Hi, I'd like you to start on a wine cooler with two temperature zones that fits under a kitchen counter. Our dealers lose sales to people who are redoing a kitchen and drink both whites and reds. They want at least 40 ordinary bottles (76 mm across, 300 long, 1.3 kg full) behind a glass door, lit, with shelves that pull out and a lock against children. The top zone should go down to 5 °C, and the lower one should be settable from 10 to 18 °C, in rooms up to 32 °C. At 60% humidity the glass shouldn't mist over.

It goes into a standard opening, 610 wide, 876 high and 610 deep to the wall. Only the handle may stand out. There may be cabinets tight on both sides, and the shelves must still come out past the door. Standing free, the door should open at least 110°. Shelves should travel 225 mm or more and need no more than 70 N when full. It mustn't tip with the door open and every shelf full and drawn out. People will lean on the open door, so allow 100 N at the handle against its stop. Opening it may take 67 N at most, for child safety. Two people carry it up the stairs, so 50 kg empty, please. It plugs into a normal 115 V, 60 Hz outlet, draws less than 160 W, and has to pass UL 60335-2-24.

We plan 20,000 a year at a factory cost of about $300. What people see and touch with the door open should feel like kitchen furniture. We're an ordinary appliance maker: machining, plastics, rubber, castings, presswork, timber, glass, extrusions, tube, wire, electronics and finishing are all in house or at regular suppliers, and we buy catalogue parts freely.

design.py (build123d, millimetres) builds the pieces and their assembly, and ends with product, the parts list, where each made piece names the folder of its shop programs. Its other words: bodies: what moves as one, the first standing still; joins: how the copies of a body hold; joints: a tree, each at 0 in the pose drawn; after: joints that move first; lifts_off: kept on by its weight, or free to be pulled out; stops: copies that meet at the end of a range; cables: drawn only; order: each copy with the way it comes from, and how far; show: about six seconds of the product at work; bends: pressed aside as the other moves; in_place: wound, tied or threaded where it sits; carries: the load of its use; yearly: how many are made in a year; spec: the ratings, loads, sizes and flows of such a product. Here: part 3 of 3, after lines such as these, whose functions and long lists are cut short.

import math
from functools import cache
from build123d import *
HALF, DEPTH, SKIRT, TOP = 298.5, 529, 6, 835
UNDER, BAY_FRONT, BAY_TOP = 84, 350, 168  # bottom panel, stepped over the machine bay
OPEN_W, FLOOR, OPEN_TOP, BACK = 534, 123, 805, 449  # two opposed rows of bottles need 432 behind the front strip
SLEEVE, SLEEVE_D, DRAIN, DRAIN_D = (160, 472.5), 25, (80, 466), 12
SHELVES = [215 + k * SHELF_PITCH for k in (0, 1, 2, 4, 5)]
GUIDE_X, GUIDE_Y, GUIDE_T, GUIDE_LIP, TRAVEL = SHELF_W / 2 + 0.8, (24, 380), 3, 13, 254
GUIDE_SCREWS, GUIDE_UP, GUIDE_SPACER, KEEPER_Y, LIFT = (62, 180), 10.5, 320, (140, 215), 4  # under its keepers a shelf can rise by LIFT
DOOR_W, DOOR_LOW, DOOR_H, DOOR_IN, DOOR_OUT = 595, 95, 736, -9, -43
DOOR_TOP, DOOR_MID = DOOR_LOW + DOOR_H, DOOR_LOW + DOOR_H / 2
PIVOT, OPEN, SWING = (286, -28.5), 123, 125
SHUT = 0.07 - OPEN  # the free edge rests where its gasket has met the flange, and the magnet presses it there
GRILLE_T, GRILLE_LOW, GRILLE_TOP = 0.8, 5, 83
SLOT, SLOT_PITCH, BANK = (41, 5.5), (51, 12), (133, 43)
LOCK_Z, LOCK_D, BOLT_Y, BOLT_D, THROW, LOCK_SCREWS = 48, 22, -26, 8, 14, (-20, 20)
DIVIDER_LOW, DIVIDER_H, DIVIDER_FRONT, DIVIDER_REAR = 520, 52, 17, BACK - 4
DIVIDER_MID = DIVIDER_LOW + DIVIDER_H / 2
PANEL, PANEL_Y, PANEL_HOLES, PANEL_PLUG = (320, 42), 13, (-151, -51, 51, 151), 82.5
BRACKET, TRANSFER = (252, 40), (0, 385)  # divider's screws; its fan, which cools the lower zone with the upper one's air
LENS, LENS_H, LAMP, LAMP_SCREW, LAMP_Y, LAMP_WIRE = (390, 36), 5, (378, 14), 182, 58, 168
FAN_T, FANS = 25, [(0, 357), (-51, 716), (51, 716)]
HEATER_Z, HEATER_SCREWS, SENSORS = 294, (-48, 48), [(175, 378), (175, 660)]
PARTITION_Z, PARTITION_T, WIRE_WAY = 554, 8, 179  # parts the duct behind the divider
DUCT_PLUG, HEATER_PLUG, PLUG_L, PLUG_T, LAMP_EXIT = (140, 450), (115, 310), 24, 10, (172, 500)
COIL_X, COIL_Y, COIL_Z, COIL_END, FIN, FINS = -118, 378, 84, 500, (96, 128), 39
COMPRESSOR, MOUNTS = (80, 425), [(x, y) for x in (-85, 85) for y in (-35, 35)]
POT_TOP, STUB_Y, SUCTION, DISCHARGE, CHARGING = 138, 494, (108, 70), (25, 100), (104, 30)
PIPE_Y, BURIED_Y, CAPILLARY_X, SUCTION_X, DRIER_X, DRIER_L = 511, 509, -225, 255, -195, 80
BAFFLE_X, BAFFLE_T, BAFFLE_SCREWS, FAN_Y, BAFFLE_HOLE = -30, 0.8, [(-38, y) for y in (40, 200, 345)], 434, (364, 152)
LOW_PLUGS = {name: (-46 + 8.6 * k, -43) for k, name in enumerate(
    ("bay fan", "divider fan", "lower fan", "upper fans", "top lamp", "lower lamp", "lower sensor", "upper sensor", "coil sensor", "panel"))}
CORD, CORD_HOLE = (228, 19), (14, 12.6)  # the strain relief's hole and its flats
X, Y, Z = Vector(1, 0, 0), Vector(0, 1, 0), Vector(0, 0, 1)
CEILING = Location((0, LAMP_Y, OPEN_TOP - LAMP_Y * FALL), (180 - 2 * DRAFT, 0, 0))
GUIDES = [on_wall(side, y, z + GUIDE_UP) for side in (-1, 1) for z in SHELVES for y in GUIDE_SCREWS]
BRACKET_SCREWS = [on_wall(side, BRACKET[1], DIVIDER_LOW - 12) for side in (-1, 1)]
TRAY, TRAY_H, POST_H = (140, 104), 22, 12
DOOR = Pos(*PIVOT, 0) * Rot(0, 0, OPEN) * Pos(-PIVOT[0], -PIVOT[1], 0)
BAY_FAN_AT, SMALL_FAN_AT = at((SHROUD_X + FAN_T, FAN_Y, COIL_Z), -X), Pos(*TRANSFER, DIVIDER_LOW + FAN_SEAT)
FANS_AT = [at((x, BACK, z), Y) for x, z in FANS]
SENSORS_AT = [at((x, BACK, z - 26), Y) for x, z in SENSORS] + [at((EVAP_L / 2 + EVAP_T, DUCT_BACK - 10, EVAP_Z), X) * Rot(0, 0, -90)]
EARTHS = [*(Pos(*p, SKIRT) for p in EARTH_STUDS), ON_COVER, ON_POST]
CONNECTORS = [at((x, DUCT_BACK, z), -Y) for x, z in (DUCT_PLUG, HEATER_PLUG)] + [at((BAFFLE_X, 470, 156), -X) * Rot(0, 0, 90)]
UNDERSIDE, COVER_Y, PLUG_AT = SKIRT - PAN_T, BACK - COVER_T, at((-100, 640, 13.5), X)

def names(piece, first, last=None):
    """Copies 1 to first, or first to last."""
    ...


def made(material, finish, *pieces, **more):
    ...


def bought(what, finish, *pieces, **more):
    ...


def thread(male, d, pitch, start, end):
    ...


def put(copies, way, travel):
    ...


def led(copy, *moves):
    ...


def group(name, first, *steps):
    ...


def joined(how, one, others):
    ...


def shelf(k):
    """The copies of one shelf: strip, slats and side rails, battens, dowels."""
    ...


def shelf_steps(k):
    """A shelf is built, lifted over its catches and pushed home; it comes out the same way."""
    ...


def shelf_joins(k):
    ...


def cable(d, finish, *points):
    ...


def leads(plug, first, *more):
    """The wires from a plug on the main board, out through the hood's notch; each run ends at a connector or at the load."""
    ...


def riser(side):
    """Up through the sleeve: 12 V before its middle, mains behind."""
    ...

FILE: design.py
def entry(connector, end, x=0):
    """Two points that lead into a connector's end."""
    return [(CONNECTORS[connector] * Pos(x, end * (PLUG_L / 2 + reach), PLUG_T / 2)).position for reach in (12, 0)]


def duct_leads(plug, first, *more):
    """Wires that pass the duct plug, so that the cover comes off with all that it carries."""
    x = 2 * list(LOW_PLUGS).index(plug) - 10
    return leads(plug, RISER + entry(0, -1, x), entry(0, 1, x)[::-1] + first, *more)

OVER_PLATE, ROUND_PLATE = [(200, 494, 156), (200, 482, 157)], [(215, 497, 29), (255, 497, 28), (286, 497, 28), (286, 478, 32)]
RISER, MAINS_RISER = OVER_PLATE + riser(-5), ROUND_PLATE + [(230, 476, 120)] + riser(5)
TO_UPPER = [(WIRE_WAY, BACK + 4, z) for z in (530, PARTITION_Z, 580)] + [(WIRE_WAY - 16, 470, 605)]
TO_DIVIDER = [(100, 485, 525), (10, 482, DIVIDER_MID), (0, BACK + 24, DIVIDER_MID), (0, BACK + 16, DIVIDER_MID)]
IN_DIVIDER = [(x, y, DIVIDER_MID) for x, y in ((0, BACK - 15), (4, 426), (30, 421), (33.5, 410), (33.5, 350), (10, 320), (0, 80))]
TERMINALS = Vector(COMPRESSOR[0] + 105, COMPRESSOR[1], 80)
CORD_END, TAGS = (CORD[0], DEPTH - 18, CORD[1]), [(place * Pos(0, 18, 2.2)).position for place in EARTHS]
cables = [
    cable(7.8, "black rubber", (PLUG_AT * Pos(0, 0, 46)).position, (40, 640, 5), (CORD[0], 590, 8), (CORD[0], DEPTH + 8, CORD[1]), CORD_END),
    # cord, shell, compressor and duct cover each have their own earth stud in the base
    cable(1.8, "green plastic", CORD_END, (232, 498, 13), (214, 494, 10), (208, 508, 10), (203, 522, 10), TAGS[0]),  # slack: if the cord slips, it is the last to pull taut
    *(cable(1.8, "green plastic", tag, tag + Vector(2, 5, 8), (190, 505, 27), *run) for tag, run in zip(TAGS[1:], (
        ROUND_PLATE + [(284, 340, 24), (280, 130, 24), (245, 92, 18), TAGS[5]], ROUND_PLATE + [(215, 430, 66), TERMINALS - Z * 10],
        MAINS_RISER + [(165, 472, 420), (130, 455, 495), TAGS[4]]))),
    *leads("mains", [(212, 502, 25), CORD_END]),
    *leads("compressor", ROUND_PLATE + [(215, 430, 76), TERMINALS]),
    *leads("heater", MAINS_RISER + entry(1, -1), entry(1, 1)[::-1] + [(100, 480, 335), (62, 480, 315), (52, 468, HEATER_Z), (42, 463, HEATER_Z)]),
    *leads("bay fan", OVER_PLATE + [(200, 400, 150), (160, 361, 150), *((BAFFLE_X + d, *BAFFLE_HOLE) for d in (12, -8)), *entry(2, -1)],
           entry(2, 1)[::-1] + [(-43, 500, 140), (-43, 500, 100), (-43, FAN_Y + 59.8, COIL_Z)]),
    *duct_leads("lower fan", [(100, 484, 470), (60, 484, 400), (56, 461, FANS[0][1]), (45.8, 461, FANS[0][1])]),
    *duct_leads("upper fans", TO_UPPER + [(160, 470, 690), (110, 461, FANS[2][1]), (96.8, 461, FANS[2][1])], [(s * 5.2, 461, FANS[2][1]) for s in (1, -1)]),
    *duct_leads("lower sensor", [(165, 470, 470), (SENSORS[0][0], BACK + 5, 410), (SENSORS[0][0], BACK + 5, SENSORS[0][1] + 4)]),
    *duct_leads("upper sensor", TO_UPPER[:3] + [(SENSORS[1][0], BACK + 5, SENSORS[1][1] - 32)]),
    *leads("coil sensor", RISER + [(166, 476, 480), *TO_UPPER, (SENSORS_AT[2] * Pos(0, 0, 24)).position, (SENSORS_AT[2] * Pos(0, 3, 13)).position]),
    *leads("top lamp", RISER + [(LAMP_EXIT[0], y, LAMP_EXIT[1] + z) for y, z in ((478, -30), (490, 0), (502, 0), (510, 30), (508, 300))]
           + [(100, 400, 815), (-LAMP_WIRE, 90, 820), (-LAMP_WIRE, LAMP_Y, 812), (CEILING * Pos(-LAMP_WIRE, 0, 0)).position]),
    *duct_leads("divider fan", TO_DIVIDER, IN_DIVIDER[:4] + [(29.8, TRANSFER[1], DIVIDER_MID)]),
    *duct_leads("lower lamp", TO_DIVIDER, IN_DIVIDER + [(-30, 58, DIVIDER_MID), (-LAMP_WIRE, LAMP_Y, DIVIDER_MID - 8), (-LAMP_WIRE, LAMP_Y, DIVIDER_LOW)]),
    *duct_leads("panel", TO_DIVIDER, IN_DIVIDER + [(30, 50, DIVIDER_MID), (PANEL_PLUG + 3, 34, DIVIDER_MID), (PANEL_PLUG + 3, PANEL_Y + 1.6, DIVIDER_MID)])]

INWARD, ALONG = DOOR.y_axis.direction, DOOR.x_axis.direction
SHELF_NUMBERS = range(len(SHELVES))
ZINC, BLACK, PLASTIC, STEEL, S355 = "zinc steel", "#2b2b2d paint", "#141416 plastic", "galvanised steel DX51D", "structural steel S355"
BRAZED = [  # in the order of the flow; between these two chains stand the pressed couplings
    ["Suction pipe-1", "Compressor-1", "Discharge pipe-1", *(f"{p}-{k}" for k in range(1, 6) for p in ("Hairpin", "Return bend")), "Hairpin-6", "Liquid pipe-1", "Drier-1", "Capillary-1"],
    ["Elbow-1", "Evaporator tube-1", "Return bend-6", "Evaporator tube-2", "Elbow-2", "Accumulator-1", "Elbow-3"]]
LOCK = "key plunger lock 22 mm, bolt 8 x 14"

product = {
    "name": "Dual-zone wine cooler",
    "yearly": 20000,
    "pieces": {
        **made("steel DC01", BLACK, "Right side", "Left side", "Top panel", "Front rail", "Grille"),
        **made("mild steel S235", BLACK, "Hinge plate"),
        **made(S355, BLACK, "Corner post", "Foot bar"),
        **made("steel DC01", "#141416 paint", "Divider bracket"),
        **made(STEEL, "#141416 paint", "Duct cover"),
        **made("steel DC01", ZINC, "Top hinge"),
        **made(S355, ZINC, "Lower hinge", "Stop bar"),
        **made("structural steel S700MC", ZINC, "Stop plate"),  # S355 would yield in its notches
        **made("cold-heading steel C10C", ZINC, "Stop peg"),
        **made(STEEL, ZINC, "Bottom panel", "Back panel", "Base pan", "Baffle", "Rear cover", "Guide backing", "Nut strip", "Condenser end",
               "Rear post", "Fan shroud", "Board plate"),
        **made("stainless steel 430", "#3a3b3e paint", "Door skin"),
        **made("stainless steel 304", "#3a3b3e paint", "Handle"),
        **made("cold-heading steel C10C", ZINC, "Top pin", "Lower pin", set=True),
        **made("mild steel S235", "#141416 paint", "Wave wire", "Rack wire"),
        **made("ABS", PLASTIC, "Liner", "Divider half", "Corner key", "Drain tube"),
        **made("ABS V0", "grey plastic", "Board hood"),
        **made("PC", "#1c1d20 plastic", "Fascia"),
        **made("PC", "clear", "Lens"),
        **made("ABS", "white plastic", "Trough", "Anchor"),
        **made("PP", "white plastic", "Drip tray"),
        **made("acetal (POM)", PLASTIC, "Left guide", "Right guide", "Hinge bush"),
        **made("PVC", "#252527 plastic", "Door rail", "Door stile", "Sleeve"),
        **made("TPE", "#303032 plastic", "Short gasket", "Long gasket", "Wiper"),
        **made("foam", "#e6d9a0 plastic", "Insulation", "Divider core"),  # rigid polyurethane of 40 kg a cubic metre
        **made("foam", "grey rubber", "Partition"),
        **made("beech", "beech", "Front strip", "Slat", "Side rail", "Batten"),
        **made("copper", "copper", "Evaporator tube", "Hairpin", "Return bend", "Elbow", "Discharge pipe", "Liquid pipe", "Capillary", "Suction pipe"),
        **made("aluminium 3003-H14", "aluminium", "Evaporator end", "Evaporator fins", "Condenser fins"),
        **made("FR4", "green", "Main board", "Panel board"),
        **made("FR4", "blue", "Lamp board"),
        **bought("hermetic compressor R600a 115 V 85 W with starter and overload protector", "black steel", "Compressor", material="mild steel S235",
                 grams=4600, threads=[thread(False, 4, 0.7, [0, 0, POT_TOP + POST_H], [0, 0, POT_TOP + POST_H - 10])]),
        **bought("compressor mounting grommet 22 x 13, bore 10", "black rubber", "Compressor mount", material="rubber NR", grams=3),
        **bought("steel sleeve 9 x 6.4 x 13.5 for a compressor's grommet", ZINC, "Mount sleeve", material="mild steel S235", grams=3.3),
        **bought("large or penny washer M6, 20 x 1.5, zinc steel", ZINC, "Mount washer", material="mild steel S235", grams=3.3),
        **bought("copper filter drier 16 x 80, 6 mm to capillary", "copper", "Drier", material="copper", grams=35),
        **bought("copper suction accumulator 22 x 60, for 6 mm tube", "copper", "Accumulator", material="copper", grams=22),
        **bought("press-ring tube reducer 6 to 2 mm, brass", "brass", "Reducer", material="brass C360", grams=8),
        **bought("press-ring tube coupling 6 mm, brass", "brass", "Coupling", material="brass C360", grams=7),
        **bought("axial fan 60 x 60 x 25, 12 V, 38 m3/h", PLASTIC, "Divider fan", "Divider fan rotor", material="PBT-GF30", grams=25),
        **bought("axial fan 92 x 92 x 25, 12 V, 87 m3/h", PLASTIC, "Zone fan", "Zone fan rotor", material="PBT-GF30", grams=45),
        **bought("axial fan 120 x 120 x 25, 12 V, 135 m3/h", PLASTIC, "Condenser fan", "Condenser fan rotor", material="PBT-GF30", grams=85),
        **bought("PTC air heater 115 V 40 W, self-limiting at 70 C, with thermostat and thermal fuse", "aluminium", "Heater", material="PPS-GF40", grams=60),
        **bought("NTC temperature sensor 2 kohm in holder", "white plastic", "Sensor", material="ABS", grams=3),
        **bought("LED display, 2 x 2 digits, blue, 68 x 26", "#10283f plastic", "Readout", material="ABS", grams=12),
        **bought("touch key electrode 12 x 6", "nickel", "Touch electrode", material="brass C260", grams=0.4),
        **bought("triple glazing unit, toughened, 538 x 679 x 27.6", "clear", "Pane", material="glass", grams=2920),
        **bought("triple glazing unit, toughened, 538 x 679 x 27.6", "black rubber", "Pane spacer", material="silicone", grams=220),
        **bought("flexible magnet strip 9 x 2.5 x 575, mitred", "black rubber", "Short magnet", material="rubber", grams=45),
        **bought("flexible magnet strip 9 x 2.5 x 716, mitred", "black rubber", "Long magnet", material="rubber", grams=57),
        **bought(LOCK, "#4a4a4c paint", "Lock case", material="zinc", grams=110,
                 threads=[thread(False, 4, 0.7, [x, BOLT_Y, GRILLE_TOP - GRILLE_T], [x, BOLT_Y, GRILLE_TOP - GRILLE_T - 8]) for x in LOCK_SCREWS]),
        **bought(LOCK, "chrome", "Lock plug", "Lock bolt", material="zinc", grams=10),
        **bought("levelling glide M8 x 30, hexagon pad 27", PLASTIC, "Levelling foot", material=ZINC, grams=16, threads=[thread(True, 8, 1.25, [0, 0, UNDERSIDE], [0, 0, UNDERSIDE + 30])]),
        **bought("weld nut DIN 929 M8", "steel", "Weld nut", material="mild steel S235", grams=6, threads=[thread(False, 8, 1.25, [0, 0, 0], [0, 0, 6.5])]),
        **bought("toothed lock washer DIN 6798 M4", ZINC, "Lock washer", material="spring steel", grams=0.2),
        **bought("serrated flange nut M4", ZINC, "Earth nut", material="mild steel S235", grams=1.5, threads=[thread(False, 4, 0.7, [0, 0, 0], [0, 0, 4.6])]),
        **bought("moulded three-pin plug NEMA 5-15P on 1.8 m of 3 x 18 AWG cord", PLASTIC, "Plug", material="PVC", grams=27),
        **bought("snap-in cord grip for an 8 mm cord and a 14 mm hole with flats", PLASTIC, "Strain relief", material="PA6", grams=2),
        **bought("crimp ring terminal M4", "nickel", "Earth terminal", material="copper", grams=1),
        **bought("rubber grommet for a 12 mm hole, 12 x 8", "black rubber", "Grommet", material="rubber", grams=1),
        **bought("hole plug for a 3 mm hole", "#505052 plastic", "Hole cap", material="PA6", grams=0.1),
        **bought("non-hardening butyl sealing putty", "grey rubber", "Sleeve seal", material="rubber", grams=7),
        **bought("elastic polyurethane glazing adhesive", "black rubber", "Glazing bed", material="rubber", grams=145),
        **bought("double-sided closed-cell acrylic foam tape, 8 wide and 0.5 thick", "black rubber", "Rim tape", material="foam", grams=7),
        **bought("foam sealing tape 12 x 5.5", "black rubber", "Divider seal", material="foam", grams=2),
        **bought("self-adhesive aluminium foil patch 50 x 50", "aluminium", "Foil patch", material="aluminium 1050-H14", grams=1),
        **bought("wire-to-wire connector, 16 ways", "white plastic", "Duct plug", material="PA6 V0", grams=5),
        **bought("wire-to-wire connector, 2 ways, 250 V", "white plastic", "Wire plug", material="PA6 V0", grams=2),
        **bought("snap-in panel connector for a 12 mm hole, 8 ways", PLASTIC, "Divider plug", material="PA6 V0", grams=4),
        **bought("wood dowel 6 x 15, beech", "beech", "Stop dowel", material="beech", grams=0.3),
        **bought("TAPPING 3.5x9.5", ZINC, "Base screw", "Rear screw", "Grille screw", "Hood screw", "Shroud screw"),
        **bought("TAPPING 3.5x13", ZINC, "Fascia screw", "Bracket screw"),
        **bought("TAPPING 3.5x13", "stainless steel", "Evaporator screw", material="stainless steel 304"),
        **bought("TAPPING 3.5x13", "blackened steel", "Duct screw"),
        **bought("TAPPING 3.5x16", ZINC, "Lens screw"),
        **bought("TAPPING 4.8x13", "blackened steel", "Fan screw"),
        # tray, hinge, stop, post and handle screws come with a locking patch
        **bought("ISO7045 M4x8", ZINC, "Tray screw", "Lock screw"),
        **{p: {"bought": what} for p, what in {
            "Panel screw": "TAPPING 2.2x6.5", "Earth screw": "ISO7380 M4x8", "Guide screw": "TAPPING 4.2x13", "Hinge screw": "ISO7380 M5x10",
            "Handle screw": "ISO7045 M5x12", "Board screw": "ISO7045 M3x6", "Standoff": "STANDOFF M3x8", "Compressor stud": "STUD M6x25",
            "Earth stud": "STUD M4x10", "Post screw": "ISO7380 M5x8", "Shell earth screw": "ISO7045 M4x6",
            "Stop screw": "ISO10642 M5x10", "Mount nut": "ISO7040 M6"}.items()}},
    "bodies": {
        "cabinet": ["Right side-1"],
        "door": [n for piece, count in {
            "Door skin": 1, "Pane": 3, "Pane spacer": 2, "Glazing bed": 1, "Door rail": 2, "Door stile": 2, "Corner key": 4, "Handle": 1, "Handle screw": 2, "Short gasket": 2,
            "Long gasket": 2, "Short magnet": 2, "Long magnet": 2, "Stop plate": 1, "Stop bar": 1, "Stop screw": 2, "Hinge bush": 2}.items() for n in names(piece, count)],
        **{f"shelf {k + 1}": sum(shelf(k), []) for k in SHELF_NUMBERS},
        **{f"fan {k + 1}": [rotor] for k, rotor in enumerate(names("Zone fan rotor", 3) + ["Condenser fan rotor-1", "Divider fan rotor-1"])},
        "lock plug": ["Lock plug-1"], "lock bolt": ["Lock bolt-1"]},
    "joins": [
        # spot and projection welds; the posts are fillet welded on their foot bars
        *joined("weld", "Top panel-1", ["Left side-1", "Right side-1", "Hinge plate-1"]), *joined("weld", "Base pan-1", names("Weld nut", 3, 4)),
        *joined("weld", "Corner post-1", ["Left side-1", "Front rail-1", "Foot bar-1"]), *([f"Weld nut-{k}", f"Foot bar-{k}", "weld"] for k in (1, 2)),
        *joined("weld", "Corner post-2", ["Right side-1", "Front rail-1", "Foot bar-2"]), ["Stop peg-1", "Lower hinge-1", "weld"],
        *(j for wave in names("Wave wire", 2) for j in joined("weld", wave, names("Rack wire", 5))),
        # the polyurethane foam bonds to all that it touches, and carries the liner; what lies in it is stuck in place until it is poured
        *joined("glue", "Insulation-1", ["Left side-1", "Right side-1", "Top panel-1", "Liner-1", "Bottom panel-1", "Back panel-1", "Sleeve-1", "Drain tube-1"]),
        *joined("glue", "Rim tape-1", ["Liner-1", "Left side-1", "Right side-1", "Top panel-1", "Front rail-1"]),
        *joined("glue", "Liner-1", names("Guide backing", 10)),
        *(["Liner-1", anchor, "glue"] for anchor in names("Anchor", 14)),
        *([f"Nut strip-{k + 1}", panel, "glue"] for k, panel in enumerate(("Left side-1", "Right side-1", "Bottom panel-1"))),
        *([piece, side, "glue"] for k, side in enumerate(("Left side-1", "Right side-1")) for piece in (f"Rear post-{k + 1}", "Bottom panel-1")),
        *joined("glue", "Liner-1", ["Partition-1", "Duct plug-1", "Wire plug-1"]), ["Wire plug-2", "Baffle-1", "glue"], ["Foil patch-1", "Back panel-1", "glue"],
        *joined("rests", "Liner-1", names("Wave wire", 2)),
        *joined("snap", "Left side-1", names("Hole cap", 2)), ["Hole cap-3", "Top panel-1", "snap"],
        *joined("press", "Base pan-1", names("Compressor stud", 4) + names("Earth stud", 4)), *joined("press", "Board plate-1", names("Standoff", 4)),  # self-clinching
        ["Trough-1", "Drain tube-1", "glue"], ["Sleeve seal-1", "Sleeve-1", "glue"], ["Strain relief-1", "Base pan-1", "snap"],
        ["Grommet-1", "Baffle-1", "snap"], ["Divider plug-1", "Duct cover-1", "snap"], *joined("snap", "Compressor-1", names("Compressor mount", 4)),
        ["Sensor-3", "Evaporator end-2", "glue"],  # heat-conducting adhesive
        # the hairpins slide into fins and ends and are then expanded
        *(j for coil, tubes in (("Condenser", names("Hairpin", 6)), ("Evaporator", names("Evaporator tube", 2)))
          for sheet in (f"{coil} fins-1", *names(f"{coil} end", 2)) for j in joined("press", sheet, tubes)),
        *([a, b, "solder"] for chain in BRAZED for a, b in zip(chain, chain[1:])),  # brazed with a torch
        ["Capillary-1", "Suction pipe-1", "solder"],
        *joined("crimp", "Reducer-1", ["Capillary-1", "Elbow-1"]), *joined("crimp", "Coupling-1", ["Suction pipe-1", "Elbow-3"]),
        *joined("glue", "Divider half-1", ["Divider half-2", *names("Divider core", 2)]), ["Divider seal-1", "Divider half-2", "glue"],
        ["Wiper-1", "Fascia-1", "glue"],  # the wiper's foot takes a polyolefin primer, then polyurethane glue
        *joined("solder", "Panel board-1", ["Readout-1", *names("Touch electrode", 6)]),
        *(j for k in SHELF_NUMBERS for j in shelf_joins(k)),
        ["Lower pin-1", "Lower hinge-1", "stake"], ["Top pin-1", "Top hinge-1", "stake"],
        *joined("glue", "Glazing bed-1", names("Pane", 3)),
        *(j for one in ("Glazing bed-1", "Door skin-1") for j in joined("glue", one, names("Door rail", 2) + names("Door stile", 2))),
        *([f"Corner key-{k + 1}", bar, "glue"] for k in range(4) for bar in (f"Door stile-{k // 2 + 1}", f"Door rail-{k % 2 + 1}")),
        *([f"{a}-{k}", f"{b}-{k}", "snap"] for k in (1, 2) for a, b in (("Short gasket", "Door rail"), ("Long gasket", "Door stile"))),
        *(j for short in names("Short gasket", 2) for j in joined("weld", short, names("Long gasket", 2)))],  # hot-plate welded mitres shut the magnets in
    "joints": [
        {"name": "door", "type": "hinge", "on": "cabinet", "moves": "door", "at": [*PIVOT, DOOR_MID], "axis": [0, 0, 1], "range": [SHUT, SWING - OPEN]},
        # a shelf rests on its guides' lips; drawn out and raised at the front, it comes off
        *({"name": f"shelf {k + 1}", "type": "slide", "on": "cabinet", "moves": f"shelf {k + 1}", "at": [0, KEEPER_Y[0], z], "axis": [0, -1, 0], "range": [0, TRAVEL],
           "lifts_off": True} for k, z in enumerate(SHELVES)),
        *({"name": f"fan {k + 1}", "type": "hinge", "on": "cabinet", "moves": f"fan {k + 1}", "at": list(place.position), "axis": list(place.z_axis.direction)}
          for k, place in enumerate(FANS_AT + [BAY_FAN_AT, SMALL_FAN_AT])),
        # inside the bought lock, half a turn of the key raises the bolt and holds it there; they stand as two joints
        {"name": "key", "type": "hinge", "on": "cabinet", "moves": "lock plug", "at": [0, DOOR_OUT, LOCK_Z], "axis": [0, 1, 0], "range": [0, 180], "after": {"door": SHUT}},
        {"name": "bolt", "type": "slide", "on": "cabinet", "moves": "lock bolt", "at": [0, BOLT_Y, GRILLE_TOP], "axis": [0, 0, 1], "range": [0, THROW], "after": {"door": SHUT}}],
    "stops": [
        {"joint": "door", "at": SHUT, "between": ["Long gasket-1", "Left side-1"]},
        {"joint": "door", "at": SWING - OPEN, "between": ["Stop plate-1", "Stop peg-1"]},
        *({"joint": f"shelf {k + 1}", "at": end, "between": [shelf(k)[3][0], f"Left guide-{k + 1}"]} for k in SHELF_NUMBERS for end in (0, TRAVEL))],
    "bends": [["Wiper-1", "Pane-1"], ["Long gasket-2", "Right side-1"], ["Short gasket-1", "Front rail-1"], ["Short gasket-2", "Top panel-1"]],
    "cables": cables,  # the top lamp's wires are laid before the foam is poured
    "order": [
        {"put": ["Right side-1"]}, *(group(f"post {k}", f"Foot bar-{k}", put([f"Corner post-{k}", f"Weld nut-{k}"], Z, 20)) for k in (1, 2)),
        put("@post 2", -X, 60), put("Front rail-1", -Y, 40), group("left side", "Left side-1", put("@post 1", X, 60)), put("@left side", Y, 570),
        group("top", "Top panel-1", put("Hinge plate-1", -Z, 30)), put("@top", Z, 40),
        *(led(copy, Z * 12, -X * 50, -Z * 40) for copy in ("Earth terminal-6", "Lock washer-1", "Shell earth screw-1")),
        group("liner", "Liner-1", put([*names("Guide backing", 5), "Anchor-13"], -X, 20), put([*names("Guide backing", 6, 10), "Anchor-14"], X, 20),
              put(names("Anchor", 10), Y, 60), put(names("Anchor", 11, 12), Z, 30), put("Rim tape-1", -Y, 10)), put("@liner", Y, 540),
        put("Bottom panel-1", Y, 540), put(["Sleeve-1", "Drain tube-1"], -Z, 560),
        led("Rear post-1", X * 30, -Z * 180), led("Rear post-2", -X * 30, -Z * 180),
        group("exchanger", "Suction pipe-1", put("Capillary-1", -Y, 20), put("Drier-1", Y, 20)), put("@exchanger", Y, 140),
        put("Back panel-1", Y, 30), put(names("Hole cap", 3), -Y, 10),

        led(names("Nut strip", 2), Z * 5, Y * 430), led("Nut strip-3", -Y * 5, -Z * 30, Y * 30),

        {"put": ["Insulation-1"], "in_place": "poured"}, put("Foil patch-1", Y, 10),
        put(["Duct plug-1", "Wire plug-1"], -Y, 510), group("trough", "Partition-1", put("Trough-1", Z, 20)), led("@trough", Z * 7.4, -Y * 510),
        group("evaporator", "Evaporator end-2", put(names("Evaporator tube", 2), X, 290), put("Evaporator fins-1", -X, 290), put("Evaporator end-1", -X, 20),
              put(["Return bend-6", *names("Elbow", 2)], -X, 20), put("Accumulator-1", Z, 20), put("Elbow-3", Z, 20),
              put(["Reducer-1", "Coupling-1"], Y, 20), put("Sensor-3", X, 40)),
        put("@evaporator", -Y, 510), put(names("Evaporator screw", 4), -Y, 510),
        group("condenser", "Condenser end-1", put(names("Hairpin", 6), -Y, 130), put("Condenser fins-1", Y, 130), put("Condenser end-2", Y, 30),
              put(names("Return bend", 5), Y, 20)),
        group("compressor", "Compressor-1", put(names("Compressor mount", 4), -Z, 15)),
        group("baffle", "Baffle-1", put("Grommet-1", X, 10), put("Wire plug-2", -X, 10)),
        group("plate", "Board plate-1", put(names("Standoff", 4), -Y, 15)),
        group("base", "Base pan-1", put(names("Weld nut", 3, 4), Z, 45), put(names("Compressor stud", 4) + names("Earth stud", 4), -Z, 30),
              put(names("Earth terminal", 4), Z, 45), put(names("Earth nut", 4), Z, 45),
              put("@baffle", Z, 60), put("@condenser", Z, 170), put("@plate", Z, 60), put(names("Base screw", 10), -Z, 15),
              put(names("Mount sleeve", 4), Z, 170), put("@compressor", Z, 170), put(names("Mount washer", 4), Z, 170), put(names("Mount nut", 4), Z, 170),
              put("Discharge pipe-1", Y, 140), put("Drip tray-1", Z, 30), put("Tray screw-1", Z, 30), put("Strain relief-1", Y, 20)),
        put("@base", -Z, 180), put(names("Base screw", 11, 20) + names("Post screw", 4), -Z, 15),
        put("Liquid pipe-1", Y, 50),  # its two ends and the suction stub are brazed at the open back, 95 mm or more below the foam
        group("fan", "Fan shroud-1", put(["Condenser fan-1", "Condenser fan rotor-1"], X, 20), put(names("Fan screw", 4), -X, 20)),
        put("@fan", Y, 170), put(names("Shroud screw", 2), Y, 50),
        put("Main board-1", Y, 50), put(names("Board screw", 4), Y, 50), put("Plug-1", Y, 20),
        group("duct", "Duct cover-1", *(put([f"Zone fan-{k}", f"Zone fan rotor-{k}"], Y, 20) for k in (1, 2, 3)), put(names("Fan screw", 5, 16), -Y, 20),
              put(["Heater-1", *names("Sensor", 2)], Y, 20), put(names("Duct screw", 4), -Y, 15), put("Divider plug-1", -Y, 20),
              put("Earth screw-1", -Y, 12), put("Earth terminal-5", Y, 12), put("Earth nut-5", Y, 12)),
        led("Sleeve seal-1", Z * 20, -Y * 510),  # thumbed in once the harness is laid
        put("@duct", -Y, 490), put(names("Duct screw", 5, 10), -Y, 470),
        led("Lamp board-1", -Z * 10, -Y * 100), led("Lens-1", -Z * 10, -Y * 100), led(names("Lens screw", 2), CEILING.z_axis.direction * 20, -Y * 100),
        group("panel", "Panel board-1", put(["Readout-1", *names("Touch electrode", 6)], -Y, 15)),
        group("fascia", "Fascia-1", put("@panel", Y, 30), put(names("Panel screw", 4), Y, 30), put("Wiper-1", -Y, 10)),
        group("divider", "Divider half-1", put(names("Divider core", 2), Z, 30), put(["Divider fan-1", "Divider fan rotor-1"], Z, 30),
              put("Divider half-2", Z, 30), put("@fascia", -Y, 20),
              put(names("Fascia screw", 3), -Z, 15), put(names("Fascia screw", 4, 6), Z, 15), put("Divider seal-1", Y, 10),
              put("Lamp board-2", -Z, 10), put("Lens-2", -Z, 10), put(names("Lens screw", 3, 4), -Z, 20)),
        put("@divider", -Y, 470),
        put("Board hood-1", Y, 50), put(names("Hood screw", 2), Y, 50), put("Rear cover-1", Y, 20), put(names("Rear screw", 10), Y, 15),  # all is plugged in by now
        *(step for k, place in enumerate(BRACKET_SCREWS) for inward in [place.z_axis.direction] for step in (
            led(f"Divider bracket-{k + 1}", -Z * 20, inward * 10, -Y * 90), led(f"Bracket screw-{2 * k + 1}", inward * 15, -Y * 90), led(f"Bracket screw-{2 * k + 2}", -Z * 30, -Y * 90))),
        group("rack", "Wave wire-1", put(names("Rack wire", 5), -Z, 10), put("Wave wire-2", Z, 10)), led("@rack", Z * 10, -Y * 320),
        *(step for k, hand in enumerate(("Left", "Right")) for inward in [GUIDES[10 * k].z_axis.direction] for step in (
            led(names(f"{hand} guide", 5), Z * 1, inward * 20, -Y * 400), led(names("Guide screw", 10 * k + 1, 10 * k + 10), inward * 50, -Y * 200))),
        *(step for k in SHELF_NUMBERS for step in shelf_steps(k)),
        group("lower hinge", "Lower hinge-1", put("Stop peg-1", Z, 10), put("Lower pin-1", Z, 12)), put("@lower hinge", -Y, 50), put(names("Hinge screw", 4), -Y, 50),
        put(names("Levelling foot", 4), -Z, 40),
        group("grille", "Grille-1", led(["Lock case-1", "Lock plug-1", "Lock bolt-1"], Y * 3.5, -Z * 6, Y * 50), put(names("Lock screw", 2), Z, 15)),
        put("@grille", -Y, 50), led(names("Grille screw", 3), Z * 15, -Y * 40),
        group("rail 1", "Door rail-1", put("Stop bar-1", ALONG, 200), put("Corner key-1", -ALONG, 80), put("Corner key-3", ALONG, 80)),
        group("rail 2", "Door rail-2", put("Corner key-2", -ALONG, 80), put("Corner key-4", ALONG, 80)),
        *(group(f"{size} {k}", f"{size} gasket-{k}", put(f"{size} magnet-{k}", way, 730)) for size, way in (("Short", ALONG), ("Long", Z)) for k in (1, 2)),
        group("gasket", "@Long 1", put("@Short 1", -Z, 30), put("@Short 2", Z, 30), put("@Long 2", ALONG, 30)),
        group("door", names("Pane", 3) + names("Pane spacer", 2), {"put": ["Glazing bed-1"], "in_place": "poured"},
              put("Door stile-1", -ALONG, 50), put("Door stile-2", ALONG, 50),
              put("@rail 1", -Z, 70), put("@rail 2", Z, 70), put("Door skin-1", -INWARD, 40), put("Handle-1", -INWARD, 20),
              put(names("Handle screw", 2), INWARD, 50),
              put("Hinge bush-1", -Z, 20), put("Hinge bush-2", Z, 20), put("Stop plate-1", -Z, 10), put(names("Stop screw", 2), -Z, 20)),
        led("@door", Z * 22, -Y * 80), put("@gasket", INWARD, 15),
        group("top hinge", "Top hinge-1", put("Top pin-1", -Z, 10)), put("@top hinge", Z, 30), put(names("Hinge screw", 5, 6), Z, 15)],
    "show": [
        {"light": True, "move": {"shelf 4": TRAVEL, "shelf 2": TRAVEL / 2}, "seconds": 1.5},
        {"move": {"shelf 4": 0, "shelf 2": 0, **{f"fan {k}": 720 for k in range(1, 6)}}, "seconds": 1.2},
        {"move": {"door": SHUT}, "seconds": 1.5}, {"move": {"key": 180, "bolt": THROW}, "seconds": 0.6},
        {"move": {"key": 0, "bolt": 0}, "seconds": 0.5}, {"move": {"door": 0}, "seconds": 1.2}],
    "carries": [{"on": shelf(k)[1], "newtons": 120} for k in SHELF_NUMBERS],
    "spec": {
        "volts": 115, "watts": 140, "size": [None, None, 838], "grams": 49100, "hot": {"Heater-1": 70},
        "loads": [{"on": "Handle-1", "newtons": 67, "way": list(-INWARD)}, {"joint": "door", "newtons": 100}, {"in": "Hairpin-1", "bar": 10}],
        "flows": [{"of": "R600a", "bar": 10, "in": [DISCHARGE[0], STUB_Y, DISCHARGE[1]], "out": [SUCTION[0], BURIED_Y, SUCTION[1]], "bore": 0.6},
                  {"of": "air", "bar": 0, "in": [-BANK[0], 40, BANK[1]], "out": [BANK[0], 40, BANK[1]], "bore": 30},
                  {"of": "water", "bar": 0, "in": [*DRAIN, PARTITION_Z + 6], "out": [*DRAIN, BAY_TOP - 3], "bore": 4}]},
}
